We run holiday workshops in which children aged eight and over drive small radio-controlled tracked vehicles over carpet, board floors and ramps. We need a vehicle of our own that we can keep running from a box of spares. It drives straight, curves and turns on the spot. It gets driven into skirting boards and leaned on. It should look like a racing machine in several colours, not like a plain box. Use and storage are dry and at room temperature.

Our helpers have no tools in the room, so they must be able to change a battery or a broken piece of track by hand. We already own the battery packs. We also own 2.4 GHz transmitters that mix throttle and steering, and their four-channel receivers (30 × 19 × 8 mm, 5 V, standard servo pulses, U.FL aerial socket).

The maker is a small 3D-printing shop. Its desktop filament printers have a 180 × 180 mm bed and a 0.4 mm nozzle, and lay one colour at a time. It can solder and use hand tools, but has no metalworking machines.

| Need | Target or limit |
|---|---|
| Volume | 50 a year |
| Overall size, to fit our storage boxes | at most 220 × 150 × 115 mm |
| Mass with battery | at most 650 g |
| Speed on a level floor | at least 0.2 m/s |
| Running time on one pack | 0.75 h |
| Battery pack | two-cell lithium polymer, 7.4 V, 600 mAh, 58 × 28 × 15 mm, two-pole RCY plug |
| Ground clearance | at least 12 mm |
| Ramp | climb 15° |
| Turn on the spot | on short carpet |
| Hand leaning on any corner | 40 N |
| Battery or track piece changed | without tools |
| Material and bought parts | at most €60 a vehicle |

# The design

**1. What carpet and hands ask of the drive**

I size for the full 650 g, which weighs 6.4 N.
- Ramp: 6.4 × sin 15° = 1.7 N, or 0.83 N a side. At an effective sprocket radius of 29.3 mm that is 0.024 N m a side.
- Turn on the spot: this is the hard case. With spikes in carpet I take a side friction of 1.5 over a 91.5 mm contact. The yaw moment is 1.5 × 6.4 × 0.0915 / 4 = 0.22 N m. Over tracks 94 mm apart that is 2.3 N a side, or 0.07 N m at the sprockets. With hinge and bearing losses I allow 0.12 N m.
- Hand: 40 N over one wheel plus a quarter of the weight puts 42 N on it. Further out, on wing or bumper, the vehicle tips first.

**2. Servos in place of motors and speed controllers**

Two gearmotors with a speed controller each would work, but that makes four items to buy and wire. A continuous-rotation micro servo holds motor, metal gears and driver in one case, and takes the receiver's pulses directly. The cost limit decides for it. It gives 0.18 N m stalled and 110 rpm.

**3. The wheel's load stays off the servo**

A sprocket straight on the servo's shaft would run at 110 / 60 × 0.184 m = 0.34 m/s. But the 42 N would act 15 mm beyond the servo's tower, a 0.63 N m bending load on very small bearings.

So each sprocket turns on a fixed hub, and the servo drives a pinion between the two sprockets of its side. The sprocket carries its own gear ring: 36 teeth against 24, module 1.5. The reduction of 1.5 leaves 0.22 m/s; more than about 1.7 would miss the speed. After gear losses a side has about 0.24 N m stalled and 0.08 N m continuous at the sprockets.

The two meshes won't share evenly, so one tooth must take it all: 0.18 N m / 16.9 mm base radius = 10.6 N. Over the sprocket's 7.6 mm face that is about 3 MPa at the root.

The pinion is hollow. Its rim runs in grease on a 27.2 mm spigot right under the teeth, so that a jam can hardly bend the servo's shaft.

**4. A wheelbase that suits both gears and track**

Twelve pockets on a 29.6 mm radius give a link pitch of 15.32 mm. Six links span 91.9 mm. Unshifted gears would set the axles 90 mm apart, and the upper run would sag about 8 mm. A profile shift of 0.5 on the pinion brings them to 91.5 mm. The sag is then about 4 mm, and about 5.5 mm with the gears' backlash taken up.

That is little enough to leave out a tensioner. A bump could still lift a run into the pinion, whose tips stand 20.2 mm from its axis. The pinion's carrier therefore has a skid above and below, at 23.4 mm.

**5. Track that comes apart under a thumb**

Links on steel pins would need 2,400 cut pins a year and a punch to open them. I print the pin instead. Each link is two plates across the full 36 mm:
- One carries a 7.2 mm pin and a dovetail tongue.
- The other carries two eyes and the groove.

One eye has a gap, so a pin and its eyes slide together only when folded by 125°, and are captive once opened out. The dovetail is dry, with a small sprung latch in its middle. A helper pushes any hinge out sideways in the lower run.

Thirty spikes a link, 1.8 mm high, give grip. Cones on the eyes sit in matching cones in the sprocket's pockets and guide the track sideways.

**6. Plain bearings that snap on**

Eight ball bearings a vehicle would cost more than the printed parts they sit in. Each sprocket runs in silicone grease on a 38.1 mm journal, with 0.35 mm of play a side. At a friction of 0.2, one side loses 3.2 N × 0.2 × 19 mm = 0.012 N m of its 0.08, which I accept.

The hub is split by a slot, so its barbs can spring while the sprocket goes on. A blade 41 mm tall, the hub lock, then fills the slot from its bottom to the hub's end, under the hub's two screws. Without it the barbs could give way again, and the 2 mm web would carry the bending between the halves.

**7. A hull around two servos**

Back to back, the servos reach 18.5 mm in from each side. A hull 44 mm wide leaves 7 mm between them, and 7 mm from hull to track. At 153 mm it fits the bed, which the whole vehicle at 200 mm would not.

A closed box couldn't be wired, so the hull is open below, and a tray, the base, closes it. The base's tabs hook into notches in the hub pads and stop the side walls from spreading under a loaded wheel.

Bare running gear could draw a child's finger into the gears or between track and sprocket. So a guard, a 2.4 mm plate 1.5 mm outside the track, covers each loop from 15 to 61 mm above the floor. It is screwed into the ends of its two hub locks, whose slots keep them from splitting. Under the hull, the base's floor runs out as a sill to 1.5 mm from each track, 16.5 mm up.

The eyes of a straight lower run reach 14 mm, and with the vehicle lifted the run hangs lower still, so a hinge slides out beneath the guard. At the full 5.5 mm of sag that leaves 6.5 mm under the guard and 8 mm under the sill. I take a finger at age eight as 10 mm.

**8. Power where a helper can reach it**

The pack is strapped to the deck, most of it under a hood that pulls off. Inside the hull it would need screws undone at every change.

From the pack, current goes through a fuse and the main switch to a 5 V, 3 A regulator. Two stalled servos draw 1.6 A. No cable crosses a moving joint. The aerial sits in the front block, away from the motors.

**9. Colour and looks from single-colour printers**

Each colour is its own piece: orange hull, front block and bumper; grey base; white cover, sprockets and guards; black track; beige wing and hood. The wing spans 116 mm and stays above the tracks. The hood's six pipes also air the battery. Two rails run along the wing's top.

**10. Making**

All structural pieces are filament prints. At 50 a year no mould pays.
- PLA for most: it is stiff and cheap, and use is at room temperature.
- PETG for hub and pinion, which spring or rub, and for the hub lock.
- Hull on its deck, base on its floor: bosses point up.
- Sprocket with its axis upright: round bore, unbroken teeth.
- Track plates on edge: pin, eyes and dovetail are continuous beads.
- Guard on its outer face: bosses point up.
- Wing on its 45° rear face, hood on its front end: cells and pipes climb without support.
- The power board is a two-layer FR4 board.
- Bought: servos with horns, aerial, switch, plugs, strap, screws and 14 brass inserts. Receiver and pack come from the buyer.

**11. Assembly and service**

1. Melt in the inserts; screw the wing on from inside.
2. Fit the wired battery socket from below, the switch from the front, then board and receiver from below.
3. Slide each servo up into its window, screw it on with its carrier and plug in its lead.
4. Strap the pack down; fit front block, aerial and cover; then base and bumper.
5. Fit horns and pinions.
6. Snap sprockets onto hubs on the bench, add the locks, slide each wheel into mesh and screw it on.
7. Fold the hinges together, push them into a chain, wind it round and close it in the lower run.
8. Screw a guard onto each side.
9. Plug in the battery and snap the hood on.

A servo change is slow: guard, track, both wheels, pinion, horn, carrier and base come off first. I accept that for a rare job.

**12. Check against the brief**

- Volume: no piece needs tooling; printer time is to be measured, above all for 4,800 track plates a year.
- Size: met, 199.5 × 138 × 103.5 mm over wing, guards and bumper, against 220 × 150 × 115 mm.
- Mass: estimated at 620 g, with the prints at 0.8 g/cm³ on average; to be weighed. At 0.84 g/cm³ the limit is reached, so the infill must stay sparse.
- Speed: 110 / 1.5 / 60 × 0.184 = 0.22 m/s by calculation, without load; to be tested on the floor. It falls to 0.2 m/s at about 0.026 N m a side, of which the bearings take 0.012. If hinges and gears take the rest, the reduction must come down.
- Running time: to be tested. 4.4 Wh over 0.75 h allows 5.9 W. Steady driving should take about 3 W, and the rest is for turns.
- Battery pack: met; it is strapped to the deck, 16 mm high with its strap under 18.8 mm of hood, and its plug has a socket there. Its last 13 mm show behind the hood.
- Clearance: met, against 12 mm: about 13 mm under the bumper (14.2 mm drawn, less 0.65 mm with a link flat under the sprocket and 0.65 mm of play), 14 mm under the guards and 15 mm under the base with all play taken up.
- Ramp: 0.024 N m plus 0.012 N m of bearing loss, against 0.08 N m continuous; hinge losses and grip to be tested. So is the ramp's foot, which the bumper clears by less than 1 mm; if it touches, its lower edge must go up.
- Turn on carpet: to be tested. The 0.12 N m is half of stall but above the continuous rating, so long spinning will heat the servos. This stays open: their temperature must be measured over a workshop's turns, and stronger servos found if they overheat.
- 40 N on a corner: to be tested. The hub's screws see 42 × 25 / 20 = 52 N, 26 N each; the hull's wall, the wing and the bumper need a trial.
- Skirting boards: 650 g at 0.22 m/s bring 0.016 J to the bumper; to be tested with repeated knocks.
- No tools: to be tested. For the battery, the hood must let go at a firm tug. For the track, the thumb force depends on the printed fit of the dovetail, so print and try one link first.
- Cost: not costed, so the €60 isn't shown; material and bought parts must be priced before release. Servos, printed pins and plain bearings serve it.

Other weak spots: the running gear is open to hair and grit, and drivers must trim out the servos' drift.

The guards are made for fingers. A child's long hair could still be drawn in through the gaps beside the track, so the rule that goes with the vehicles is that long hair is tied back before driving. The buyer has yet to be asked whether helpers can enforce it, so the hazard remains. The track's outside stays bare too, and can carry a fingertip against the front block, the wing or the bumper, whose ribs come within about 4 mm of it, with up to 0.24 N m / 29.3 mm = 8 N. Before release, and before any child drives it, a rod as thick as a child's finger has to be tried at guards, sills, front block, wing and bumper. Wherever it is drawn in, that piece must be cut back or shielded.

design.py (build123d, millimetres) builds the pieces and their assembly, and ends with product, the parts list, where each made piece names the folder of its shop programs. Its other words: bodies: what moves as one, the first standing still; joins: how the copies of a body hold; joints: a tree, each at 0 in the pose drawn; loops: pins that close a linkage; couples: gears, screws, belts and cables; rolls: how it runs on the floor; cables: drawn only; order: each copy with the way it comes from, and how far; show: about six seconds of the product at work; along: threaded on before the wire is fixed; in_place: wound, tied or threaded where it sits; yearly: how many are made in a year; spec: the ratings, loads, sizes and flows of such a product; drives: what moves each axis. Part 1 of 2:

FILE: design.py
"""Printed tracked RC vehicle. x to the right, y forward from the rear axle, z up from the floor."""

from functools import cache
from math import acos, atan2, ceil, cos, degrees, dist, floor, pi, radians, sin, tan

from build123d import *


# ---- Layout
AXLE_Z = 38
WHEELBASE = 91.5
PINION_Y = WHEELBASE / 2
TRACK_X = 47  # middle of a track
TRACK_W = 36
LEFT_TURN, RIGHT_TURN = -4, 14
FRONT_LAG = 0.8  # the upper run's weight turns the front sprocket through the gears' backlash

# ---- Printed fits, a side
PUSH_FIT = 0.2
RUN_FIT = 0.35
HINGE_FIT = 0.4
LEAD_IN, SMALL_LEAD_IN = 0.5, 0.3

# ---- Track
POCKETS = 12
POCKET_STEP = 360 / POCKETS
LINKS = 24
PITCH_R = 29.6
LINK_PITCH = 2 * PITCH_R * sin(pi / POCKETS)
CHORD_R = PITCH_R * cos(pi / POCKETS)
PIN_R = 3.6
EYE_R = 5.6
EYE_SET = 0.3  # the hole is set back, so that a link under pull keeps the sprocket's pitch
TREAD_R = 35.6  # the tread is arched round the sprocket
TREAD_L = 13.8
PLATE_IN = 0.5  # inner face of a link, from the line of its pins
EYE_FROM = 9.3  # from the middle of the track
EYE_CLOSED, EYE_FULL = 12.4, 13.5  # the eye's guide cone
CHANNEL_HALF = 4.5  # the pins are flattened over the gear
SPIKE_R, SPIKE_TIP_R, SPIKE_H, SPIKE_PITCH = 1.5, 0.3, 1.8, 4.7
SPIKE_ROWS = ((-9, 8), (-3, 7), (3, 8), (9, 7))  # degrees round the tread, spikes
DOVETAIL = ((0.5, 4.8), (-3.9, 5.6, 0.5), (-2.4, 1.7, 0.5), (0.5, 2.6))  # joins the two halves of a link
DOVETAIL_FIT = 0.1  # the groove is this much wider a side
DOVETAIL_DRAW = 0.1  # the tongue is this much short, so that its tip stays clear and a pulled seam opens less
SLIT_W, SLIT_Y = 0.6, 3.7
LATCH_L, LATCH_TIP = 12.5, 1.25  # a finger cut from the inner prong: its root and tip from the middle of the track
LATCH_SLOT, LATCH_ROOT_R, LATCH_TAPER = 0.5, 0.4, 0.3
LATCH_BARB, LATCH_LAND, LATCH_REACH, LATCH_FIT = 0.5, 1, 2.35, 0.1
LATCH_HOLD = 55  # the angle of both faces of the barb to the push
ROOT_R, LIP_R = 0.3, 0.5  # of the tongue's roots and the groove's lips
WEB_EDGE = 120  # degrees round the pin, where the web that carries it begins
HINGE_FOLD = 125  # from straight: only when folded so far do the two plates of a hinge slide together or apart
SEAM_BEVEL = 0.2
BEND_RANGE = (-12, 60)  # of a free hinge, from straight

# ---- Gears
MODULE = 1.5
PRESSURE_ANGLE = 20
BACKLASH = 0.5
ADDENDUM, DEDENDUM = 0.95, 1.25  # in modules
ROOT_RELIEF = 0.4  # the sprockets float on their hubs
PINION_TEETH, PINION_SHIFT = 24, 0.5
WHEEL_TEETH = 36
GEAR_RATIO = WHEEL_TEETH / PINION_TEETH

# ---- Sprocket
TOOTH_R = 28.3
POCKET_R = 5.9
SHELL = 1
POCKET_FOOT = 3.6  # where a pocket's wall runs into the rim
TOOTH_HOLLOW = 7.5  # depth
BORE_R = 19.4
MOUTH_R = 21.3
RELIEF_R = 23.3  # between the bearing lands
LAND_FROM, LAND_TO = 9, 12.3  # from the middle; the shoulder lies on a whole layer
BAND_FROM, GROOVE_AT, WHEEL_HALF = 9.6, 6.8, 3.8

# ---- Pinion
PINION_FACE_R = 15.8
PINION_HALF, PINION_TEETH_HALF = 8.5, 4.5
PINION_BOSS_R, PINION_BOSS_H = 4.6, 2
PINION_WEB, PINION_CORE_R, PINION_DISC = 4.4, 6.5, 2.5
PINION_SCREW_WAY = 5.6

# ---- Pinion carrier
SPIGOT_R, SPIGOT_BORE_R, SPIGOT_FIT = 13.6, 12, 0.25
SPIGOT_PAST = 3  # beyond the middle of the teeth
CARRIER_T, CARRIER_EAR, CARRIER_END, CARRIER_FIT = 5.5, 1.5, 1.8, 0.15
TOWER_WINDOW = 16
SKID_R, SKID_ARC, SKID_T, SKID_GAP = 23.4, 90, 2.2, 0.6

# ---- Hull and base
HULL_HALF = 22
HULL_REAR, HULL_FRONT = -26.5, 126.5
HULL_L, HULL_Y = HULL_FRONT - HULL_REAR, (HULL_FRONT + HULL_REAR) / 2
BASE_Z, SEAM_Z, DECK_Z = 16.5, 27.9, 63.3
HULL_BEVEL = 3.5
BASE_BEVEL = 0.8
SILL_HALF, SILL_L = 27.5, 70  # between the hubs the base's floor runs out toward the tracks
WALL = 2
DECK = 2.4
CEILING_Z = DECK_Z - DECK
COLUMN_D, COLUMN_X, COLUMN_IN = 8.4, 16, 6
COLUMNS = [(s * COLUMN_X, y) for y in (HULL_REAR + COLUMN_IN, HULL_FRONT - COLUMN_IN) for s in (-1, 1)]
PAD_W, PAD_DEPTH, SERVO_PAD_DEPTH = 7.4, 6.5, 9  # bosses behind the hub and servo screws
TAB_L, TAB_T, TAB_H = 24, 1.8, 2.4
TAB_YS = (0, WHEELBASE)
VENT_W, VENT_L, VENT_PITCH, VENTS, VENT_Y = 1.6, 20, 5, 5, 8

# ---- Hub
HUB_L = TRACK_X + TRACK_W / 2 - HULL_HALF
HUB_FACE_R = 18.7
BARB, BARB_LAND, BARB_LEAD = 1.1, 0.5, 20  # over the sprocket's bore
COLLAR_R, COLLAR_SLIT = 20.6, 1
SLOT_W = 4.2
CELL_R, ARC_R, HUB_WALL = 17.3, 11.2, 1.5
HUB_WEB = 2
END_PLAY = 0.2  # at barb and collar, with the sprocket down on its journals; the barb lies on a whole layer
HUB_SCREW_Y = 12
DOWEL_D, DOWEL_H, DOWEL_AT, DOWEL_FIT = 4, 1.5, 6, 0.1
DOWEL_SLOT = 5  # the upper dowel's hole is this long
LOCK_T, LOCK_H, LOCK_EAR, LOCK_HOLE = 4, HUB_L - HUB_WEB, 2, 2.2

# ---- Guard
GUARD_R, GUARD_T, GUARD_GAP, GUARD_BEVEL = 23, 2.4, 1.5, 1
GUARD_BOSS_R, GUARD_SEAT, GUARD_PILOT = 13, 2, 12  # the screws' heads are sunk

# ---- Servo, continuous rotation, MG90S size
SERVO_L, SERVO_W = 22.8, 12.2
SERVO_BELOW, SERVO_ABOVE, SERVO_TOWER = 18.5, 4, 10  # from the seat of its lugs
LUG_SPAN, LUG_T, LUG_HOLES = 32.4, 2.5, 28
SERVO_OFFSET = (SERVO_L - SERVO_W) / 2
SERVO_Y = PINION_Y + SERVO_OFFSET
SPLINE_D, SPLINE_L = 4.8, 4  # 21-tooth micro servo spline
HORN_SPAN, HORN_ARM, HORN_T, HORN_HUB_D, HORN_H, HORN_SOCKET = 20, 4, 1.6, 7, 4.9, 3.4
HORN_X = HULL_HALF + SERVO_TOWER + SPLINE_L - HORN_SOCKET
HORN_POCKET = 2
PINION_X = HORN_X + HORN_H - HORN_POCKET

# ---- Wing: half sections as (x, height over the deck, radius)
BODY_HALF = 26.5
WING_FOOT_Y = -17.3
WING_RAKE = 45
WING_FRONT_Y = 18.3
WING_SWEEP, WING_SWEEP_FROM = 27, 28
WING_NOSE_R = 0.4
WING_ROOT_CHORD, WING_TIP_CHORD, CHEEK_CHORD = 52, 38, 56  # along y
WING_OUTLINE = ((0, 0, 0), (BODY_HALF, 0, 0), (BODY_HALF, 15.7, 4), (58, 21.6, 3), (58, 40.2, 3), (43, 40.2, 0.6), (43, 38.8, 0.6),
                (55.8, 36.2, 2), (55.8, 30, 0), (32, 25.2, 40), (0, 25.2, 0))
UPPER_CELL = ((14.3, 13, 0), (22, 13, 0), (26, 17.6, 4), (55.8, 23, 1.5), (55.8, 27.8, 0), (14.3, 20.6, 5))
LOWER_CELL = ((6, 2.2, 0), (24.5, 2.2, 0), (24.5, 10.6, 0), (6, 10.6, 0))
LOWER_CELL_R = 1.8  # at the nozzle's foot
NOZZLE_Z, NOZZLE_R, NOZZLE_BORE_R, NOZZLE_MOUTH = 14.6, 14.2, 10.5, 1
NOZZLE_SLOT = (-8, 22, 1.8)  # y, length, height
WING_HOLE_X, WING_HOLE_Z, WING_HOLE_D = 14.3, 22.6, 2.1
CHEEK_H = 13
RAIL_X, RAIL_TOP = 20.5, 32.7
RAIL = ((1.5, 24.5), (1.2, 28.5), (2.7, 31.3), (2.7, RAIL_TOP))  # half width, height
RAIL_REAR_Y, RAIL_FRONT_Y, RAIL_NOSE = -30, 1, 2
RAIL_NOTCH = (-15.5, 15, 0.4)  # y, length, depth
SADDLE_H, SADDLE_FROM = 3, -4
WING_SCREW_X, WING_SCREW_Y = 16, 4

# ---- Hood
HOOD_REAR, HOOD_FRONT = 46.7, 108
HOOD_TOP = 21  # over the deck
HOOD_WALL, HOOD_EDGE = 2.2, 1.5
SKIRT, LEDGE_X, LEDGE_T = 4.2, 20.4, 2
LEDGE_FROM = 57  # ahead of the battery's plug
BEAD, BEAD_Z, BEAD_HOLD = 0.8, -2.8, 60  # the holding face's angle to the pull
PIPE_R, PIPE_BORE_R, PIPE_MOUTH = 4.2, 3.1, 0.4
PIPE_X, PIPE_Y, PIPE_PITCH = 21, 98, 16
PIPE_RISE, PIPE_SPLAY = 30, 30
PIPE_LENGTHS = (31, 21, 12)
PIPE_LIP = 0.8

# ---- Front block and cover
BLOCK_HALF = 44.5
BLOCK_REAR, BLOCK_FRONT = HOOD_FRONT + 0.3, 126.5
BLOCK_L, BLOCK_Y = BLOCK_FRONT - BLOCK_REAR, (BLOCK_FRONT + BLOCK_REAR) / 2
BLOCK_H = 21.2
EAR_REAR_H, EAR_FRONT_H = 7.6, 18.5
BAND_Z, BAND_H, BAND_PROUD = 13.2, 5, 1.5  # a rib across the front
EAR_BAY = 5.6
BLOCK_SCREW_X, BLOCK_SCREW_Y = 13, 114.5
COVER_T, COVER_BEVEL, COVER_OVER = 4, 1.5, 0.5
CREST_HALF, CREST_L, CREST_H, CREST_BEVEL = 25.5, 13, 3.6, 1
KEY_X, KEY_W, KEY_H = BLOCK_HALF - WALL - PUSH_FIT, 3, 1.6
AERIAL_Y, AERIAL_HOLE = 116, 4

BUMPER_TOP, BUMPER_H, BUMPER_T = 29.2, 15, 4
BUMPER_HALF, BUMPER_FOOT_HALF, BUMPER_END_R = 65, 60, 28
BUMPER_REACH = 15.5
BRACKET_HALF, BRACKET_FLANGE = 18, 3
RIB_FROM, RIB_TO, RIB_DEPTH = 25, 58, 7
BUMPER_SCREW_X, BUMPER_SCREW_Z = 7.5, 23.4
BUMPER_PILOT_R, BUMPER_PILOT_H = 3, 1.2

# ---- Electrics
BOARD_W, BOARD_L, BOARD_T, BOARD_Y = 30, 48, 1.6, 8
BOARD_HOLES = [(x, y) for y in (-20.5, 20.5) for x in (-11.5, 11.5)]
BOARD_HOLE_D, BOARD_CORNER = 2.4, 2
POST_D, POST_H = 5.6, 5
XH_PITCH, XH_DEPTH, XH_H, XH_PLUG_H, XH_FLOOR, XH_WALL = 2.5, 5.8, 7, 7.7, 1.5, 0.8  # JST XH
INLET_AT, OUTLET_AT = (0, 19.5), (-10, 12)  # on the board
INLET_NETS, OUTLET_NETS = ("GND", "BAT", "FUSED", "VIN"), ("+5V", "GND")  # from pin 1 on
PORT_NETS = ("GND", "+5V", "PULSE")  # the receiver's three rows of pins, from the rear
BATTERY_W, BATTERY_L, BATTERY_H, BATTERY_Y = 28, 58, 15, 63
STRAP_W, STRAP_T, STRAP_Y = 10, 1, 69
RCY_W, RCY_L, RCY_SOCKET_H, RCY_PLUG_H, RCY_NOSE = 4, 6.6, 14, 9, 6  # JST RCY
RCY_X, RCY_Y, RCY_Z = WALL + RCY_W / 2 - HULL_HALF, 51, DECK_Z - 9.4
JAW_T, JAW_BOSS, JAW_SLIT, JAW_FLOOR, JAW_LEDGE = 1.8, 7, 0.8, 1.2, 0.8  # clamp for the battery socket
JAW_SCREW_Y, JAW_SCREW_Z = 57.5, 56.3
RCY_ENTRY = RCY_L + 2 * PUSH_FIT  # the socket comes up through the deck this far behind its seat
JAW_LEAD = 1.2  # length of the ramp from the socket's wider way in to its seat
RECEIVER_W, RECEIVER_L, RECEIVER_H, RECEIVER_Y = 19, 30, 8, 91
TAPE_T = 1
AERIAL_L, AERIAL_W, AERIAL_T = 27, 7, 0.6
UFL_D, UFL_H, UFL_PLUG_D, UFL_PLUG_H, UFL_TAIL, UFL_Y = 2, 1.2, 3, 2, 3.5, 12  # U.FL coaxial connector
SERVO_PLUG_W, SERVO_PLUG_L, SERVO_PLUG_H, SERVO_PLUG_IN = 2.5, 7.8, 14, 5  # three pins at 2.54
PORT_PITCH, PORT_Y = 3.6, -9
SWITCH_W, SWITCH_L, SWITCH_Z = 12.7, 19, 38
SWITCH_DEPTH, SWITCH_TAG, SWITCH_TAG_PITCH, SWITCH_CLIP = 11, 6.1, 7, 0.6
TAG_W, TAG_T = 4.8, 0.8  # DIN 46244 tab
TERMINAL_W, TERMINAL_T, TERMINAL_L = 7.4, 3.4, 14
PIN_PITCH = 2.54
PLUG_GRIP = 0.04
WIRE_D, AERIAL_D, WIRE_BEND = 1.3, 1.1, 4
WIRE_LANE, WIRE_SPACING = 22.3, 2  # height of the lowest wires under the servos

# ---- Holes for screws
M3_CLEAR, M25_CLEAR, M2_CLEAR = 3.4, 2.9, 2.4
M3_SINK = 6.72  # ISO 10642
M3_INSERT, M2_INSERT, INSERT_L = 4, 3, 4
PILOT_29, PILOT_22 = 2.3, 1.75

FROM_BELOW = (Align.CENTER, Align.CENTER, Align.MIN)
FROM_ABOVE = (Align.CENTER, Align.CENTER, Align.MAX)
SIDES = (-1, 1)


# ---------------------------------------------------------------- sketches and tools

def polar(radius, angle):
    return radius * cos(radians(angle)), radius * sin(radians(angle))


def outline(points):
    """A polygon of (x, y) or (x, y, corner radius)."""
    with BuildSketch(mode=Mode.PRIVATE) as sketch:
        with BuildLine():
            Polyline(*[p[:2] for p in points], close=True)
        make_face()
        for x, y, radius in (p for p in points if len(p) > 2 and p[2]):
            fillet(sketch.vertices().sort_by_distance((x, y, 0))[0], radius)
    face = sketch.face()
    return face if face.normal_at().Z > 0 else -face


def turned(points, arc=360):
    """A body of revolution about Z, from its half section of (radius, z)."""
    with BuildPart(mode=Mode.PRIVATE) as body:
        revolve(Plane.XZ * outline(points), Axis.Z, arc)
    return body.part


def gear_radii(teeth, shift=0):
    """Root and tip."""
    return MODULE * (teeth / 2 + shift - DEDENDUM), MODULE * (teeth / 2 + shift + ADDENDUM)


def tooth_gap(teeth, shift=0):
    """One gap between involute teeth, on the X axis."""
    pressure = radians(PRESSURE_ANGLE)
    pitch_r = MODULE * teeth / 2
    base_r = pitch_r * cos(pressure)
    root_r, tip_r = gear_radii(teeth, shift)
    width = MODULE * (pi / 2 - 2 * shift * tan(pressure)) + BACKLASH / 2
    start_r, end_r = max(root_r, base_r), tip_r + 0.3

    def half_angle(radius):
        roll = acos(min(base_r / radius, 1))
        return degrees(width / 2 / pitch_r + tan(roll) - roll - tan(pressure) + pressure)

    radii = [start_r + (end_r - start_r) * k / 4 for k in range(5)]
    with BuildSketch(mode=Mode.PRIVATE) as gap:
        with BuildLine():
            upper, lower = (Spline(*[polar(r, s * half_angle(r)) for r in radii]) for s in (1, -1))
            Line(upper @ 1, lower @ 1)
            ThreePointArc(upper @ 0, (root_r - ROOT_RELIEF, 0), lower @ 0)
        make_face()
    return gap.face()


def hull_plan(inset=0):
    """The plan of hull and base, with bevelled corners."""
    with BuildSketch(mode=Mode.PRIVATE) as plan:
        with Locations((0, HULL_Y)):
            Rectangle(2 * (HULL_HALF - inset), HULL_L - 2 * inset)
        chamfer(plan.vertices(), HULL_BEVEL - inset * 0.6)
    return plan.face()


def pilot(radius, height):
    """A 45 degree cone that centres one piece on another."""
    return turned([(0, 0), (radius, 0), (radius - height, height), (0, height)])


def bore(diameter, depth, lead=SMALL_LEAD_IN):
    """A hole down from z = 0 with a lead-in."""
    return turned([(0, 0), (diameter / 2 + lead, 0), (diameter / 2, -lead), (diameter / 2, -depth), (0, -depth)])


def sunk_hole(depth):
    """For an ISO 10642 M3 screw."""
    return bore(M3_CLEAR, depth, (M3_SINK - M3_CLEAR) / 2)


def on_side(side, x, y, z):
    """A place on the left (-1) or right (1), with Z pointing outward and Y up."""
    return Plane((side * x, y, z), x_dir=(0, side, 0), z_dir=(side, 0, 0)).location


def on_axle(side, y, turn=0):
    """A place in the middle of a track, with X forward and Y up."""
    return Plane.YZ.offset(side * TRACK_X).location * Location((y, AXLE_Z, 0), (0, 0, turn))


def facing_down(x, y, z):
    return Location((x, y, z), (0, 180, 0))


def facing_forward(x, y, z):
    return Location((x, y, z), (-90, 0, 0))


# ---------------------------------------------------------------- running gear

# A link is drawn as it lies on top of a sprocket: its pin at +X, its eyes at -X, the tread up, Z across.
PIN_AT, EYE_AT = (LINK_PITCH / 2, 0), (-LINK_PITCH / 2, 0)


def tread_plate(way):
    """The spiked half of a link's tread toward its pin (1) or its eyes (-1)."""
    crown = TREAD_R - CHORD_R
    with BuildPart(mode=Mode.PRIVATE) as plate:
        with BuildSketch():
            with Locations((0, -CHORD_R)):
                Circle(TREAD_R)
            with Locations((way * TREAD_L / 4, PLATE_IN)):
                Rectangle(TREAD_L / 2, TREAD_R, align=(Align.CENTER, Align.MIN), mode=Mode.INTERSECT)
            with Locations((0, crown)):
                RegularPolygon(SEAM_BEVEL, 4, mode=Mode.SUBTRACT)
        extrude(amount=TRACK_W / 2, both=True)
        spike = turned([(0, -0.3), (SPIKE_R, -0.3), (SPIKE_R, 0), (SPIKE_TIP_R, SPIKE_H), (0, SPIKE_H)])
        seats = [Plane((*polar(TREAD_R, 90 + angle), (k - (count - 1) / 2) * SPIKE_PITCH), z_dir=(*polar(1, 90 + angle), 0))
                 for angle, count in SPIKE_ROWS if angle * way < 0 for k in range(count)]
        with Locations((0, -CHORD_R)), Locations(*seats):
            add(spike)
    return plate.part


def dovetail_groove(lead=0):
    """The groove's section; with a lead, that of its ends."""
    with BuildSketch(mode=Mode.PRIVATE) as groove:
        add(outline(DOVETAIL))
        offset(amount=DOVETAIL_FIT + lead, kind=Kind.INTERSECTION)
    return groove.face()


def dovetail_mouth(plate):
    """The two edges where the dovetail's flanks meet the seam."""
    on_seam = plate.edges().filter_by(Axis.Z).filter_by_position(Axis.X, -0.01, 0.01)
    return [on_seam.sort_by_distance((0, y, 0))[0] for _, y in (DOVETAIL[0], DOVETAIL[-1])]


def latch_barb(fit=0):
    """A ridge on the dovetail's inner flank, in the middle of the track; with a fit, its notch."""
    tip, root = Vector(DOVETAIL[-2][:2]), Vector(DOVETAIL[-1])
    with BuildPart(mode=Mode.PRIVATE) as barb:
        with BuildSketch(Plane(root, x_dir=(0, 0, 1), z_dir=tip - root)):
            land, height = LATCH_LAND / 2 + fit, LATCH_BARB + fit
            foot = land + 2 * height / tan(radians(LATCH_HOLD))
            add(outline([(-land, -height), (land, -height), (foot, height), (-foot, height)]))
        extrude(amount=LATCH_REACH + fit)
    return barb.part


def make_pin_plate():
    """The half of a link that carries the pin and the dovetail's tongue."""
    half, lead = TRACK_W / 2, SMALL_LEAD_IN
    eye_room, room_r = half - EYE_FROM + HINGE_FIT, EYE_R + HINGE_FIT
    ramp = PIN_R + PLATE_IN + 0.5
    with BuildPart() as plate:
        add(tread_plate(1))
        # room for the last link's eyes, and their way in over the pin
        with Locations(*[(*PIN_AT, s * (half - eye_room / 2)) for s in SIDES]):
            Cylinder(room_r, eye_room, mode=Mode.SUBTRACT)
        with Locations(PIN_AT):
            add(turned([(0, -half), (room_r, -half), (room_r, half), (0, half)], WEB_EDGE), mode=Mode.SUBTRACT)
        # pin, flattened where the gear runs
        with Locations(PIN_AT):
            add(turned([(0, -half), (PIN_R - lead, -half), (PIN_R, lead - half), (PIN_R, half - lead), (PIN_R - lead, half), (0, half)]))
        channel = outline([(PLATE_IN, -CHANNEL_HALF), (PLATE_IN, CHANNEL_HALF), (PLATE_IN - ramp, CHANNEL_HALF + ramp), (PLATE_IN - ramp, -CHANNEL_HALF - ramp)])
        extrude(Plane.YZ * channel, LINK_PITCH, mode=Mode.SUBTRACT)
        # slit tongue, with a lead-in at both ends
        with BuildPart() as tongue:
            extrude(Location((DOVETAIL_DRAW, 0)) * outline(DOVETAIL), half, both=True)
            chamfer(tongue.faces().filter_by(Plane.XY).edges(), lead)
            with BuildSketch():
                with Locations((-LINK_PITCH / 2, SLIT_Y)):
                    SlotOverall(LINK_PITCH, SLIT_W)
            extrude(amount=half, both=True, mode=Mode.SUBTRACT)
        fillet(dovetail_mouth(plate), ROOT_R)
        # latch: a barb on a finger that springs into the slit; above its tip the prong grows back at 45 degrees
        with Locations((DOVETAIL_DRAW, 0)):
            add(latch_barb())
        depth = -DOVETAIL[1][0]
        relief = outline([(0, -LATCH_L), (0, LATCH_TIP), (-depth, LATCH_TIP + depth), (-depth, LATCH_TIP), (-LATCH_SLOT, LATCH_TIP), (-LATCH_SLOT, -LATCH_L, LATCH_ROOT_R)])
        extrude(Plane.XZ * relief, -SLIT_Y, mode=Mode.SUBTRACT)
        # the finger's back tapers, so that its tip has room in the slit
        back = SLIT_Y - SLIT_W / 2
        extrude(Plane.YZ * outline([(back, -LATCH_L), (back, LATCH_TIP), (back - LATCH_TAPER, LATCH_TIP)]), -depth, mode=Mode.SUBTRACT)
    return plate.part


def make_eye_plate():
    """The other half of a link, in one piece across the track, with the dovetail's groove and both eyes."""
    half, lead = TRACK_W / 2, SMALL_LEAD_IN
    with BuildPart() as plate:
        add(tread_plate(-1))
        # the eyes: closed at the edge, with a guide cone; further in only their outer half
        with BuildPart():
            with BuildSketch(Plane.XY.offset(EYE_FROM)):
                with Locations(EYE_AT):
                    Circle(EYE_R)
                split(bisect_by=Plane.XZ.offset(-PLATE_IN), keep=Keep.BOTTOM)
            extrude(amount=half - EYE_FROM)
            with Locations(EYE_AT):
                add(turned([(0, EYE_CLOSED), (EYE_R - EYE_FULL + EYE_CLOSED, EYE_CLOSED), (EYE_R, EYE_FULL), (EYE_R, half), (0, half)]))
            mirror(about=Plane.XY)
        with Locations((EYE_AT[0] + EYE_SET, 0, half)):
            add(bore(2 * (PIN_R + HINGE_FIT), TRACK_W), mode=Mode.SUBTRACT)
        # the right eye has a gap on its inner side, through which the pin's web passes while the hinge is folded
        x, y = polar(SMALL_LEAD_IN, WEB_EDGE - 90)
        dx, dy = polar(2 * EYE_R, WEB_EDGE)
        gap = outline([(x, y), (x + dx, y + dy), (-2 * EYE_R, PLATE_IN - SMALL_LEAD_IN), (0, PLATE_IN - SMALL_LEAD_IN)])
        extrude(Location(EYE_AT, HINGE_FOLD) * gap, half, mode=Mode.SUBTRACT)
        # groove, with a lead-in at both ends
        extrude(dovetail_groove(), half, both=True, mode=Mode.SUBTRACT)
        fillet(dovetail_mouth(plate), LIP_R)
        for side in SIDES:
            with BuildSketch(Plane.XY.offset(side * (half - lead))):
                add(dovetail_groove())
            with BuildSketch(Plane.XY.offset(side * half)):
                add(dovetail_groove(lead))
            loft(ruled=True, mode=Mode.SUBTRACT)
        # notch for the latch
        add(latch_barb(LATCH_FIT), mode=Mode.SUBTRACT)
    return plate.part


def free_run(a, b, links):
    """The pins between a and b, on an arc that hangs into the loop."""
    low, high = 0, pi / 2 / links
    for _ in range(40):
        half_bend = (low + high) / 2
        low, high = (half_bend, high) if LINK_PITCH * sin(links * half_bend) / sin(half_bend) > dist(a, b) else (low, half_bend)
    pins, (x, y) = [], a
    for k in range(links - 1):
        dx, dy = polar(LINK_PITCH, degrees(atan2(b[1] - a[1], b[0] - a[0]) + (links - 1 - 2 * k) * half_bend))
        x, y = x + dx, y + dy
        pins.append((x, y))
    return pins


@cache
def track_pins(turn):
    """The pins' centres (y, z) from the rear axle, with the sprockets turned back by turn. They count from the top of the rear sprocket backward."""
    straight = (LINKS - POCKETS) // 2
    # axle, angle of pin 0 and end of the wrap: rear sprocket, front sprocket, and the rear one again
    wheels = [(0, turn, 180), (WHEELBASE, turn + FRONT_LAG - straight * POCKET_STEP, 360), (0, turn - 2 * straight * POCKET_STEP, 540)]

    def seat(wheel, k):
        x, y = polar(PITCH_R, 90 + wheel[1] + k * POCKET_STEP)
        return wheel[0] + x, y

    pins = {}
    for last, following in zip(wheels, wheels[1:]):
        first, final = floor((last[2] - last[1]) / POCKET_STEP), ceil((last[2] - following[1]) / POCKET_STEP)
        # the longest free run that cuts into neither sprocket
        for a, b in ((first, final), (first + 1, final), (first, final - 1), (first + 1, final - 1)):
            run = free_run(seat(last, a), seat(following, b), b - a)
            if min(dist(run[0], (last[0], 0)), dist(run[-1], (following[0], 0))) >= PITCH_R:
                break
        lay = [seat(last, k) for k in range(a - 3, a + 1)] + run + [seat(following, k) for k in range(b, b + 5)]
        pins |= {k % LINKS: p for k, p in enumerate(lay, a - 3)}
    return [pins[k] for k in range(LINKS)]


def link_lay(turn):
    """Middle and heading of each link; link k has pin k, and its eyes on the next."""
    pins = track_pins(turn)
    return [(((a[0] + b[0]) / 2, (a[1] + b[1]) / 2), degrees(atan2(a[1] - b[1], a[0] - b[0]))) for a, b in zip(pins, pins[1:] + pins[:1])]


def make_sprocket():
    """Z points away from the hull."""
    half = TRACK_W / 2
    root_r, tip_r = gear_radii(WHEEL_TEETH)
    neck_r = PIN_R + HINGE_FIT
    cone_top = EYE_FULL - RUN_FIT
    ramp_r = BORE_R + BARB + PUSH_FIT
    ramp_z = LAND_FROM - (ramp_r - BORE_R) / tan(radians(BARB_LEAD))
    with BuildPart() as sprocket:
        # half blank: gear, groove and toothed band outside; relief, the barb's ramp, bearing land and mouth inside
        add(turned([(RELIEF_R, 0), (tip_r, 0), (tip_r, WHEEL_HALF), (root_r, GROOVE_AT), (TOOTH_R, BAND_FROM), (TOOTH_R, half), (MOUTH_R, half),
                    (MOUTH_R, LAND_TO), (BORE_R, LAND_TO), (BORE_R, LAND_FROM), (ramp_r, ramp_z), (RELIEF_R, ramp_z - RELIEF_R + ramp_r)]))
        # pockets for the eyes, with the cone that guides the track and a neck for the pin
        with PolarLocations(PITCH_R, POCKETS):
            add(turned([(0, GROOVE_AT), (neck_r, GROOVE_AT), (neck_r, cone_top - POCKET_R + neck_r), (POCKET_R, cone_top), (POCKET_R, half), (0, half)]), mode=Mode.SUBTRACT)
        # hollow teeth
        with BuildSketch(Plane.XY.offset(half)):
            Circle(TOOTH_R - SHELL)
            Circle(MOUTH_R + SHELL, mode=Mode.SUBTRACT)
            with PolarLocations(PITCH_R, POCKETS):
                Circle(POCKET_R + SHELL, mode=Mode.SUBTRACT)
                Rectangle(PITCH_R, POCKET_FOOT, mode=Mode.SUBTRACT)
        extrude(amount=-TOOTH_HOLLOW, mode=Mode.SUBTRACT)
        mirror(about=Plane.XY)
        # the outer shoulder is flat for the hub's barbs; the inner one, toward the bed, is a cone like the hub's collar
        add(turned([(BORE_R, -LAND_TO), (MOUTH_R, -LAND_TO), (MOUTH_R, BORE_R - MOUTH_R - LAND_TO)]))
        # gear teeth
        with BuildSketch():
            with PolarLocations(0, WHEEL_TEETH):
                add(tooth_gap(WHEEL_TEETH))
        extrude(amount=GROOVE_AT - 0.3, both=True, mode=Mode.SUBTRACT)
    return sprocket.part


def make_pinion():
    middle = TRACK_X - PINION_X
    top = middle + PINION_HALF
    tip_r = gear_radii(PINION_TEETH, PINION_SHIFT)[1]
    with BuildPart() as pinion:
        add(turned([(0, 0), (PINION_FACE_R - LEAD_IN, 0), (PINION_FACE_R, LEAD_IN), (PINION_FACE_R, middle - PINION_HALF), (tip_r, middle - PINION_TEETH_HALF),
                    (tip_r, middle + PINION_TEETH_HALF), (PINION_FACE_R, top), (PINION_BOSS_R, top), (PINION_BOSS_R, top + PINION_BOSS_H, 0.8), (0, top + PINION_BOSS_H)]))
        # teeth
        with BuildSketch():
            with PolarLocations(0, PINION_TEETH, start_angle=180 / PINION_TEETH):
                add(tooth_gap(PINION_TEETH, PINION_SHIFT))
        extrude(amount=top, mode=Mode.SUBTRACT)
        # ring hollow with a pointed roof, whose outer wall runs on the carrier's spigot right under the teeth
        inner, outer, eaves = SPIGOT_BORE_R - LEAD_IN, SPIGOT_R + SPIGOT_FIT, middle + SPIGOT_PAST + LEAD_IN
        ridge_z, flange = top - PINION_DISC, HORN_POCKET + PINION_DISC
        ridge_r = outer - ridge_z + eaves
        add(turned([(inner, 0), (outer + SMALL_LEAD_IN, 0), (outer, SMALL_LEAD_IN), (outer, eaves), (ridge_r, ridge_z), (PINION_CORE_R, ridge_z - ridge_r + PINION_CORE_R),
                    (PINION_CORE_R, flange + (inner - PINION_CORE_R) / 2), (inner, flange)]), mode=Mode.SUBTRACT)
        # pocket for the cross horn, with a lead-in
        with BuildPart(mode=Mode.SUBTRACT):
            Cylinder(HORN_HUB_D / 2 + PUSH_FIT, HORN_POCKET, align=FROM_BELOW)
            for angle in (0, 90):
                with BuildSketch():
                    SlotOverall(HORN_SPAN + 2 * PUSH_FIT, HORN_ARM + 2 * PUSH_FIT, rotation=angle)
                extrude(amount=HORN_POCKET)
                with BuildSketch():
                    SlotOverall(HORN_SPAN + 2 * PUSH_FIT, HORN_ARM + 2 * (PUSH_FIT + LEAD_IN), rotation=angle)
                extrude(amount=LEAD_IN, taper=45)
        # centre screw, under a conical roof that prints without support
        with Locations((0, 0, HORN_POCKET)):
            add(pilot(HORN_HUB_D / 2 + PUSH_FIT, (HORN_HUB_D - M25_CLEAR) / 2 + 2 * PUSH_FIT), mode=Mode.SUBTRACT)
        with Locations((0, 0, top + PINION_BOSS_H)):
            add(bore(PINION_SCREW_WAY, top + PINION_BOSS_H - HORN_POCKET - PINION_WEB), mode=Mode.SUBTRACT)
            Hole(M25_CLEAR / 2)
    return pinion.part


def make_pinion_carrier():
    """It lies over the servo's lugs, with the shaft on Z and z = 0 on the hull. Its greased spigot backs the pinion's rim against the tooth forces,
    and a skid above and below keeps the track's free runs out of the pinion's teeth. All of it is"""
    middle, face = TRACK_X - HULL_HALF, PINION_X - HULL_HALF
    top, foot_r = middle + SPIGOT_PAST, PINION_FACE_R + SKID_GAP
    tip_r = gear_radii(PINION_TEETH, PINION_SHIFT)[1] + SKID_GAP
    back_r, teeth_from, teeth_to = foot_r + SKID_T, middle - PINION_TEETH_HALF, middle + PINION_TEETH_HALF
    width = SERVO_W + 2 * CARRIER_FIT
    with BuildPart() as carrier:
        # flange with an ear over the front lug
        with BuildSketch():
            Circle(SPIGOT_R)
            with Locations((SERVO_OFFSET, 0)):
                RectangleRounded(LUG_SPAN + 2 * CARRIER_END, width + 2 * CARRIER_END, 2 * CARRIER_END)
        extrude(amount=CARRIER_T)
        # spigot
        add(turned([(SPIGOT_BORE_R, 0), (SPIGOT_R, 0), (SPIGOT_R, top - LEAD_IN), (SPIGOT_R - LEAD_IN, top), (SPIGOT_BORE_R, top)]))
        # skids, which follow the pinion inside and the track's eyes and pins outside
        skid = turned([(SPIGOT_BORE_R, 0), (foot_r, 0), (foot_r, face - SKID_GAP - SKID_T), (back_r, face - SKID_GAP), (back_r, teeth_from - SKID_R + back_r),
                       (SKID_R, teeth_from), (SKID_R, teeth_to - LEAD_IN), (SKID_R - LEAD_IN, teeth_to), (tip_r, teeth_to), (tip_r, teeth_from - SMALL_LEAD_IN),
                       (foot_r, middle - PINION_HALF - SMALL_LEAD_IN), (foot_r, face - SKID_GAP), (SPIGOT_BORE_R, face - SKID_GAP)], SKID_ARC)
        with PolarLocations(0, 2, start_angle=90 - SKID_ARC / 2):
            add(skid)
        # the servo's case centres it; pocket for the lugs, window for the gear tower, screw holes
        with Locations((SERVO_OFFSET, 0)):
            Box(LUG_SPAN + 2 * PUSH_FIT, width, LUG_T, align=FROM_BELOW, mode=Mode.SUBTRACT)
            Box(SERVO_L + 2 * CARRIER_FIT, width, SERVO_ABOVE + PUSH_FIT, align=FROM_BELOW, mode=Mode.SUBTRACT)
            with BuildSketch():
                with Locations((SERVO_OFFSET, 0)):
                    Rectangle(LUG_SPAN + 2 * (PUSH_FIT + SMALL_LEAD_IN), width + 2 * SMALL_LEAD_IN)
            extrude(amount=SMALL_LEAD_IN, taper=45, mode=Mode.SUBTRACT)
            with Locations((0, 0, CARRIER_T)), GridLocations(LUG_HOLES, 0, 2, 1):
                CounterBoreHole(M2_CLEAR / 2, M2_CLEAR, CARRIER_T - LUG_T - CARRIER_EAR)
        with Locations((-width / 2, 0)):
            Box(TOWER_WINDOW, width, CARRIER_T, align=(Align.MIN, Align.CENTER, Align.MIN), mode=Mode.SUBTRACT)
        # both counterbores open toward the case; the front one sinks its screw's head clear of the front sprocket
        with Locations((0, 0, LUG_T + CARRIER_EAR)):
            Box(LUG_HOLES / 2 - SERVO_OFFSET, 2 * M2_CLEAR, CARRIER_T, align=(Align.MAX, Align.CENTER, Align.MIN), mode=Mode.SUBTRACT)
            with Locations((SERVO_OFFSET + LUG_HOLES / 2, 0)):
                Box((LUG_HOLES - SERVO_L) / 2, 2 * M2_CLEAR, CARRIER_T, align=(Align.MAX, Align.CENTER, Align.MIN), mode=Mode.SUBTRACT)
    return carrier.part


def make_hub():
    """Its halves spring about the thin web while the sprocket is snapped on; the hub lock then blocks them."""
    middle = TRACK_X - HULL_HALF
    shaft_r, lead = BORE_R - RUN_FIT, tan(radians(BARB_LEAD))
    cone_top = middle - LAND_TO - END_PLAY
    cone_foot = cone_top - COLLAR_R + shaft_r
    catch = middle + LAND_TO + END_PLAY
    with BuildPart() as hub:
        # collar with its thrust cone, and the journal, which runs in silicone grease
        add(turned([(0, 0), (COLLAR_R - LEAD_IN, 0), (COLLAR_R, LEAD_IN), (COLLAR_R, cone_foot), (shaft_r, cone_top),
                    (shaft_r, HUB_L - (shaft_r - HUB_FACE_R) / lead), (HUB_FACE_R, HUB_L), (0, HUB_L)]))
        # a barb on each half, highest where the half springs most
        with Locations(*[(0, s * (BARB + RUN_FIT)) for s in SIDES]):
            add(turned([(0, catch), (shaft_r, catch), (shaft_r, catch + BARB_LAND), (shaft_r - (HUB_L - catch - BARB_LAND) * lead, HUB_L), (0, HUB_L)]))
        # cells
        with BuildSketch(Plane.XY.offset(HUB_WEB)):
            Circle(CELL_R)
            Circle(ARC_R + HUB_WALL, mode=Mode.SUBTRACT)
            Rectangle(HUB_WALL, 2 * COLLAR_R, mode=Mode.SUBTRACT)
            Circle(ARC_R)
            Rectangle(2 * COLLAR_R, SLOT_W + 2 * HUB_WALL, mode=Mode.SUBTRACT)
        extrude(amount=HUB_L, mode=Mode.SUBTRACT)
        # slot, with a rounded root; in the collar's rim it narrows to a slit
        slot = [(SLOT_W / 2, HUB_WEB, SMALL_LEAD_IN), (SLOT_W / 2, HUB_L)]
        slit = [(COLLAR_SLIT / 2, 0), (COLLAR_SLIT / 2, cone_foot - (SLOT_W - COLLAR_SLIT) / 2), (SLOT_W / 2, cone_foot), (SLOT_W / 2, HUB_L)]
        slot, slit = (outline(half + [(-y, *rest) for y, *rest in reversed(half)]) for half in (slot, slit))
        extrude(Plane.YZ * slot, HUB_FACE_R, both=True, mode=Mode.SUBTRACT)
        extrude([Plane.YZ.offset(s * (HUB_FACE_R + WALL)) * slit for s in SIDES], WALL, both=True, mode=Mode.SUBTRACT)
        # a dowel on each half, and screw holes
        with GridLocations(0, 2 * DOWEL_AT, 1, 2):
            add(turned([(0, 0), (DOWEL_D / 2, 0), (DOWEL_D / 2, LEAD_IN - DOWEL_H), (DOWEL_D / 2 - LEAD_IN, -DOWEL_H), (0, -DOWEL_H)]))
        with GridLocations(2 * HUB_SCREW_Y, 0, 2, 1):
            Hole(M2_CLEAR / 2)
    return hub.part


def make_hub_lock():
    """A blade that fills the hub's slot to its end, under both hub screws, and takes the guard's screw"""
    blade, ear = HUB_SCREW_Y - M2_CLEAR, HUB_SCREW_Y + M2_INSERT
    half = [(ear, 0), (ear, LOCK_EAR), (blade, LOCK_EAR), (blade, LOCK_H, 2)]
    with BuildPart() as lock:
        extrude(Plane.XZ * outline(half + [(-x, *rest) for x, *rest in reversed(half)]), LOCK_T / 2, both=True)
        chamfer(lock.faces().sort_by(Axis.Z)[0].edges().filter_by(Axis.X), SMALL_LEAD_IN)
        with GridLocations(2 * HUB_SCREW_Y, 0, 2, 1):
            Hole(LOCK_HOLE / 2)
        # for the guard's screw
        with Locations((0, 0, LOCK_H)):
            add(bore(PILOT_22, GUARD_PILOT), mode=Mode.SUBTRACT)
    return lock.part


def make_guard():
    """A plate that closes one track's loop from outside. z = 0 lies on the ends of both hubs, and Z points outward."""
    top = GUARD_GAP + GUARD_T
    with BuildPart() as guard:
        with BuildSketch(Plane.XY.offset(GUARD_GAP)):
            SlotOverall(WHEELBASE + 2 * GUARD_R, 2 * GUARD_R)
        extrude(amount=GUARD_T)
        chamfer(guard.faces().sort_by(Axis.Z)[-1].edges(), GUARD_BEVEL)
        # a boss and a screw hole for each hub
        with GridLocations(WHEELBASE, 0, 2, 1):
            Cylinder(GUARD_BOSS_R, GUARD_GAP, align=FROM_BELOW)
        with Locations((0, 0, top)), GridLocations(WHEELBASE, 0, 2, 1):
            CounterBoreHole(M2_CLEAR / 2, M2_CLEAR, top - GUARD_SEAT)
    return guard.part


# ---------------------------------------------------------------- hull

HUB_SCREW_YS = [axle + s * HUB_SCREW_Y for axle in (0, WHEELBASE) for s in SIDES]
SERVO_SCREW_YS = [SERVO_Y + s * LUG_HOLES / 2 for s in SIDES]
BLOCK_SCREWS = [(s * BLOCK_SCREW_X, BLOCK_SCREW_Y) for s in SIDES]
WING_SCREWS = [(s * WING_SCREW_X, WING_SCREW_Y) for s in SIDES]
BOARD_SCREWS = [(x, BOARD_Y + y) for x, y in BOARD_HOLES]

def make_hull():
    """Open below, and printed on its deck."""
    pad_z = AXLE_Z + PAD_W / 2
    with BuildPart() as hull:
        extrude(Plane.XY.offset(SEAM_Z) * hull_plan(), DECK_Z - SEAM_Z)
        with BuildSketch(Plane.YZ):
            Polygon((HULL_REAR, DECK_Z - HULL_BEVEL), (HULL_REAR + HULL_BEVEL, DECK_Z), (HULL_REAR, DECK_Z), align=None)
        extrude(amount=HULL_HALF, both=True, mode=Mode.SUBTRACT)
        # the room inside
        with BuildPart(mode=Mode.SUBTRACT) as room:
            extrude(Plane.XY.offset(SEAM_Z) * hull_plan(WALL), CEILING_Z - SEAM_Z)
            chamfer(room.faces().sort_by(Axis.Z)[-1].edges().sort_by(Axis.Y)[0], WALL)
        # columns for the base, bosses for the front block, posts for the board
        with Locations(*[(x, y, SEAM_Z) for x, y in COLUMNS]):
            Cylinder(COLUMN_D / 2, CEILING_Z - SEAM_Z, align=FROM_BELOW)
        with Locations(Plane.XY.offset(CEILING_Z)):
            with Locations(*BLOCK_SCREWS):
                Cylinder(COLUMN_D / 2, POST_H, align=FROM_ABOVE)
            with Locations(*BOARD_SCREWS):
                Cylinder(POST_D / 2, POST_H, align=FROM_ABOVE)
        # pads behind the hub and servo screws, sloped toward the deck
        for side in SIDES:
            for ys, depth in ((HUB_SCREW_YS, PAD_DEPTH), (SERVO_SCREW_YS, SERVO_PAD_DEPTH)):
                pad = outline([(side * (HULL_HALF - x), pad_z + z) for x, z in ((depth, -PAD_W), (0, -PAD_W), (0, depth), (depth, 0))])
                extrude([Plane.XZ.offset(-y) * pad for y in ys], PAD_W / 2, both=True)
        # the hubs' pads run on to the seam, notched for the ends of the base's tabs: the base ties the walls together against the wheels' load
        with Locations(*[on_side(s, HULL_HALF - WALL, y, SEAM_Z) for s in SIDES for y in TAB_YS]):
            with GridLocations(2 * HUB_SCREW_Y, 0, 2, 1):
                Box(PAD_W, pad_z - PAD_W - SEAM_Z, PAD_DEPTH - WALL, align=(Align.CENTER, Align.MIN, Align.MAX))
            Box(TAB_L + 2 * PUSH_FIT, TAB_H + PUSH_FIT, TAB_T + 2 * PUSH_FIT, align=(Align.CENTER, Align.MIN, Align.MAX), mode=Mode.SUBTRACT)
        # for each hub a hole that locates its lower dowel, an upright slot that clocks the upper one, and holes for the inserts
        dowel_hole = DOWEL_D + 2 * DOWEL_FIT
        with Locations(*[on_side(s, HULL_HALF, y, AXLE_Z - DOWEL_AT) for s in SIDES for y in (0, WHEELBASE)]):
            add(bore(dowel_hole, WALL), mode=Mode.SUBTRACT)
        for grow, depth, taper in ((0, WALL, 0), (2 * SMALL_LEAD_IN, SMALL_LEAD_IN, 45)):
            with BuildSketch(*[on_side(s, HULL_HALF, y, AXLE_Z + DOWEL_AT) for s in SIDES for y in (0, WHEELBASE)]):
                SlotOverall(DOWEL_SLOT + grow, dowel_hole + grow, rotation=90)
            extrude(amount=-depth, taper=taper, mode=Mode.SUBTRACT)
        with Locations(*[on_side(s, HULL_HALF, y, AXLE_Z) for s in SIDES for y in HUB_SCREW_YS]):
            add(bore(M2_INSERT, PAD_DEPTH), mode=Mode.SUBTRACT)
        # windows and screw holes for two micro servos
        with Locations((0, SERVO_Y, AXLE_Z + SERVO_W / 2 + PUSH_FIT)):
            Box(2 * HULL_HALF, SERVO_L + 2 * PUSH_FIT, AXLE_Z, align=FROM_ABOVE, mode=Mode.SUBTRACT)
        with Locations(*[on_side(s, HULL_HALF, y, AXLE_Z) for s in SIDES for y in SERVO_SCREW_YS]):
            add(bore(PILOT_22, SERVO_PAD_DEPTH), mode=Mode.SUBTRACT)
        # grooves for the hood's beads, each backed by a fillet under the deck
        deep = BEAD + 0.1
        for side in SIDES:
            backing = outline([(side * (HULL_HALF - WALL - x), CEILING_Z - z) for x, z in ((0, 0), (WALL, 0), (0, WALL))])
            groove = outline([(side * (HULL_HALF - x), DECK_Z + BEAD_Z + z) for x, z in ((0, -0.5 - deep), (deep, -0.5), (deep, 0.5), (0, 0.5 + deep / tan(radians(BEAD_HOLD))))])
            for section, mode in ((backing, Mode.ADD), (groove, Mode.SUBTRACT)):
                extrude(Plane.XZ.offset(-HOOD_FRONT - PUSH_FIT) * section, HOOD_FRONT - HOOD_REAR + 2 * PUSH_FIT, mode=mode)
        # slit clamp for the battery socket: the wired socket comes up behind its seat and slides forward onto a ledge
        wall_x, jaw_x, floor_z = RCY_X - RCY_W / 2, RCY_X + RCY_W / 2, RCY_Z - JAW_FLOOR
        stop_y, end_y = RCY_Y + RCY_L / 2, JAW_SCREW_Y + POST_D / 2
        root_y = stop_y - RCY_L - RCY_ENTRY - PUSH_FIT
        entry_x, boss_x = jaw_x + 2 * PUSH_FIT, jaw_x + JAW_BOSS
        back = [(entry_x + JAW_T, root_y), (entry_x + JAW_T, stop_y - boss_x + entry_x + JAW_T), (boss_x, stop_y), (boss_x, end_y)]
        extrude(Plane.XY.offset(floor_z) * outline([(wall_x, root_y - WALL), (entry_x + JAW_T, root_y - WALL), *back[1:], (wall_x, end_y)]), CEILING_Z - floor_z)
        way = [(wall_x, root_y), (entry_x, root_y), (entry_x, stop_y - RCY_L), (jaw_x, stop_y - RCY_L + JAW_LEAD), (jaw_x, end_y),
               *back[::-1], *[(x + JAW_SLIT, y - JAW_SLIT / 2 * (y > root_y)) for x, y in back[:-1]],
               (boss_x + JAW_SLIT, end_y + JAW_SLIT), (jaw_x - JAW_SLIT, end_y + JAW_SLIT), (jaw_x - JAW_SLIT, stop_y),
               (wall_x + JAW_LEDGE, stop_y), (wall_x + JAW_LEDGE, stop_y - RCY_L), (wall_x, stop_y - RCY_L)]
        extrude(Plane.XY.offset(floor_z) * outline(way), DECK_Z - floor_z, mode=Mode.SUBTRACT)
        with Locations((RCY_X, RCY_Y, RCY_Z)):
            Box(RCY_W, RCY_L, DECK_Z - RCY_Z, align=FROM_BELOW, mode=Mode.SUBTRACT)
        with Locations(on_side(-1, HULL_HALF, JAW_SCREW_Y, JAW_SCREW_Z)):
            add(bore(M2_CLEAR, WALL + RCY_W), mode=Mode.SUBTRACT)
            add(bore(PILOT_22, WALL + RCY_W + JAW_BOSS), mode=Mode.SUBTRACT)
        # holes in the deck
        with Locations(Plane.XY.offset(DECK_Z)):
            with Locations(*BLOCK_SCREWS):
                add(bore(M3_INSERT, DECK + POST_H), mode=Mode.SUBTRACT)
            with Locations(*WING_SCREWS):
                add(bore(M3_CLEAR, DECK), mode=Mode.SUBTRACT)
            with Locations((0, AERIAL_Y)):
                add(bore(AERIAL_HOLE, DECK), mode=Mode.SUBTRACT)
            with Locations(*[(s * (BATTERY_W + STRAP_T) / 2, STRAP_Y) for s in SIDES]):
                Box(STRAP_T + 1, STRAP_W + 1, DECK, align=FROM_ABOVE, mode=Mode.SUBTRACT)
        # holes from below
        with Locations(*[facing_down(x, y, SEAM_Z) for x, y in COLUMNS]):
            add(bore(M3_INSERT, 2 * INSERT_L), mode=Mode.SUBTRACT)
        with Locations(*[facing_down(x, y, CEILING_Z - POST_H) for x, y in BOARD_SCREWS]):
            add(bore(PILOT_22, POST_H + 0.8), mode=Mode.SUBTRACT)
        # window for the rocker switch
        with Locations((0, HULL_FRONT, SWITCH_Z + (SWITCH_W + PUSH_FIT) / 2)):
            Box(SWITCH_L + PUSH_FIT, 2 * WALL, SWITCH_Z, align=FROM_ABOVE, mode=Mode.SUBTRACT)
    return hull.part


def make_base():
    """A tray that closes the hull."""
    floor_z = BASE_Z + WALL
    tab_x = HULL_HALF - WALL - PUSH_FIT
    with BuildPart() as base:
        extrude(Plane.XY.offset(BASE_Z) * hull_plan(), SEAM_Z - BASE_Z)
        chamfer(base.faces().sort_by(Axis.Z)[0].edges(), BASE_BEVEL)
        extrude(Plane.XY.offset(floor_z) * hull_plan(WALL), SEAM_Z, mode=Mode.SUBTRACT)
        # sills that keep fingers out of the tracks from below
        with Locations((0, PINION_Y, BASE_Z)):
            Box(2 * SILL_HALF, SILL_L, WALL, align=FROM_BELOW)
        with Locations(*[(x, y, floor_z) for x, y in COLUMNS]):
            Cylinder(COLUMN_D / 2, SEAM_Z - floor_z, align=FROM_BELOW)
        # tabs that centre it in the hull and hook into its pads
        for side in SIDES:
            tab = outline([(side * (tab_x + x), z) for x, z in ((-TAB_T, floor_z), (1, floor_z), (1, SEAM_Z), (0, SEAM_Z), (0, SEAM_Z + TAB_H - LEAD_IN),
                                                                (-LEAD_IN, SEAM_Z + TAB_H), (LEAD_IN - TAB_T, SEAM_Z + TAB_H), (-TAB_T, SEAM_Z + TAB_H - LEAD_IN))])
            extrude([Plane.XZ.offset(-y) * tab for y in TAB_YS], TAB_L / 2, both=True)
        # tongues that close the windows under the servos and the switch
        with Locations(*[(s * (HULL_HALF - WALL / 2), SERVO_Y, SEAM_Z) for s in SIDES]):
            Box(WALL, SERVO_L, AXLE_Z - SERVO_W / 2 - PUSH_FIT - SEAM_Z, align=FROM_BELOW)
        with Locations((0, HULL_FRONT - WALL / 2, SEAM_Z)):
            Box(SWITCH_L - PUSH_FIT, WALL, SWITCH_Z - SWITCH_W / 2 - PUSH_FIT - SEAM_Z, align=FROM_BELOW)
        # seat of the bumper
        with Locations((0, HULL_FRONT - WALL, floor_z)):
            Box(2 * COLUMN_X - PAD_W, PAD_DEPTH, SEAM_Z - floor_z - PUSH_FIT, align=(Align.CENTER, Align.MAX, Align.MIN))
        with Locations(*[facing_forward(s * BUMPER_SCREW_X, HULL_FRONT, BUMPER_SCREW_Z) for s in SIDES]):
            add(bore(PILOT_29, WALL + PAD_DEPTH), mode=Mode.SUBTRACT)
        with Locations(Location((0, HULL_FRONT, BUMPER_SCREW_Z), (90, 0, 0))):
            add(pilot(BUMPER_PILOT_R + PUSH_FIT, BUMPER_PILOT_H + PUSH_FIT), mode=Mode.SUBTRACT)
        # screw holes, and vents under the power board
        with Locations(*[facing_down(x, y, BASE_Z) for x, y in COLUMNS]):
            add(sunk_hole(SEAM_Z - BASE_Z), mode=Mode.SUBTRACT)
        with BuildSketch(Plane.XY.offset(BASE_Z)):
            with Locations((0, VENT_Y)), GridLocations(0, VENT_PITCH, 1, VENTS):
                SlotOverall(VENT_L, VENT_W)
        extrude(amount=WALL, mode=Mode.SUBTRACT)
    return base.part


# ---------------------------------------------------------------- bodywork

def raked(y, x=0, sweep=0):
    """A plane parallel to the wing's rear face that meets the deck at y, swept back from x outward; its normal points forward."""
    return Plane((x, y, 0), z_dir=(tan(radians(sweep)), 1, tan(radians(WING_RAKE))))


def wing_body():
    """One section along y, cut off on a slope at both ends. Its origin lies on the deck, over the rear axle."""
    reach = 70
    with BuildPart(mode=Mode.PRIVATE) as wing:
        with BuildSketch(Plane.XZ.offset(-WING_FRONT_Y)) as section:
            add(outline(WING_OUTLINE))
            add(outline(LOWER_CELL), mode=Mode.SUBTRACT)
            with Locations((0, NOZZLE_Z)):
                Circle(NOZZLE_R)
                Circle(NOZZLE_BORE_R, mode=Mode.SUBTRACT)
            fillet(section.vertices().sort_by_distance((LOWER_CELL[0][0], LOWER_CELL[0][1], 0))[0], LOWER_CELL_R)
            add(outline(UPPER_CELL), mode=Mode.SUBTRACT)
            with Locations((WING_HOLE_X, WING_HOLE_Z)):
                Circle(WING_HOLE_D / 2, mode=Mode.SUBTRACT)
            split(bisect_by=Plane.YZ)
        extrude(amount=WING_FRONT_Y + reach)
        split(bisect_by=raked(WING_FOOT_Y + WING_ROOT_CHORD, WING_SWEEP_FROM, WING_SWEEP), keep=Keep.BOTTOM)
        # the winglet's lip is as short as the tip
        with BuildPart(mode=Mode.SUBTRACT):
            with Locations((RAIL_X, 0, RAIL_TOP)):
                Box(reach, 2 * reach, reach, align=(Align.MIN, Align.CENTER, Align.MIN))
            split(bisect_by=raked(WING_FOOT_Y + WING_TIP_CHORD))
        # rounded leading edges
        fillet(wing.faces().filter_by(raked(0, 0, WING_SWEEP)).edges().sort_by(SortBy.LENGTH)[-3:], WING_NOSE_R)
        # cheek that runs on toward the hood, and the saddle that straddles the hull and backs it
        cheek_y = WING_FOOT_Y + CHEEK_CHORD
        with BuildSketch(Plane.YZ.offset(BODY_HALF)):
            add(outline([(WING_FRONT_Y, 0), (cheek_y, 0), (cheek_y - CHEEK_H * tan(radians(WING_RAKE)), CHEEK_H, 1.5), (WING_FRONT_Y, CHEEK_H)]))
        extrude(amount=LOWER_CELL[1][0] - BODY_HALF)
        saddle_x = HULL_HALF + PUSH_FIT
        saddle = outline([(saddle_x, 0), (saddle_x, LEAD_IN - SADDLE_H), (saddle_x + LEAD_IN, -SADDLE_H), (BODY_HALF, -SADDLE_H), (BODY_HALF, 0)])
        extrude(Plane.XZ.offset(-cheek_y) * saddle, cheek_y - SADDLE_FROM)
        # dovetail rail with a notch
        with BuildPart():
            rail = outline([(RAIL_X + w, z) for w, z in RAIL] + [(RAIL_X - w, z) for w, z in reversed(RAIL)])
            extrude(Plane.XZ.offset(-RAIL_FRONT_Y) * rail, reach)
            split(bisect_by=Plane((0, RAIL_REAR_Y, RAIL_TOP), z_dir=(0, 1, -1)))
            split(bisect_by=Plane((0, RAIL_FRONT_Y - RAIL_NOSE, RAIL_TOP), z_dir=(0, -1, -1)))
            with Locations(*[(RAIL_X + s * RAIL[-1][0], RAIL_NOTCH[0], RAIL_TOP) for s in SIDES]):
                Box(2 * RAIL_NOTCH[2], RAIL_NOTCH[1], 4, mode=Mode.SUBTRACT)
        # slot in the nozzle's wall
        with BuildSketch(Plane.YZ):
            with Locations((NOZZLE_SLOT[0], NOZZLE_Z)):
                SlotOverall(*NOZZLE_SLOT[1:])
        extrude(amount=NOZZLE_BORE_R + 1.5, mode=Mode.SUBTRACT)
        # boss for a screw from inside the hull
        with Locations((*WING_SCREWS[1], 0)):
            Cylinder(COLUMN_D / 2, LOWER_CELL[2][1], align=FROM_BELOW)
        with Locations(facing_down(*WING_SCREWS[1], 0)):
            add(bore(PILOT_29, 9), mode=Mode.SUBTRACT)
        mirror(about=Plane.YZ)
        split(bisect_by=raked(WING_FOOT_Y))
        # flared mouth of the nozzle
        slope = 1 / cos(radians(WING_RAKE))
        mouth_y = WING_FOOT_Y - NOZZLE_Z * tan(radians(WING_RAKE))
        for along, radius in ((0, NOZZLE_BORE_R + NOZZLE_MOUTH), (3 * NOZZLE_MOUTH, NOZZLE_BORE_R - NOZZLE_MOUTH / 2)):
            with BuildSketch(Plane((0, mouth_y + along, NOZZLE_Z), x_dir=(1, 0, 0), z_dir=raked(0).z_dir)):
                Ellipse(radius, radius * slope)
        loft(mode=Mode.SUBTRACT)
    return wing.part


WING_FACE = Location((0, WING_FOOT_Y, 0), (WING_RAKE - 90, 0, 0))


def make_wing():
    """It stands on its rear face."""
    body = wing_body()
    with BuildPart() as wing:
        with Locations(WING_FACE.inverse()):
            add(body)
    return wing.part
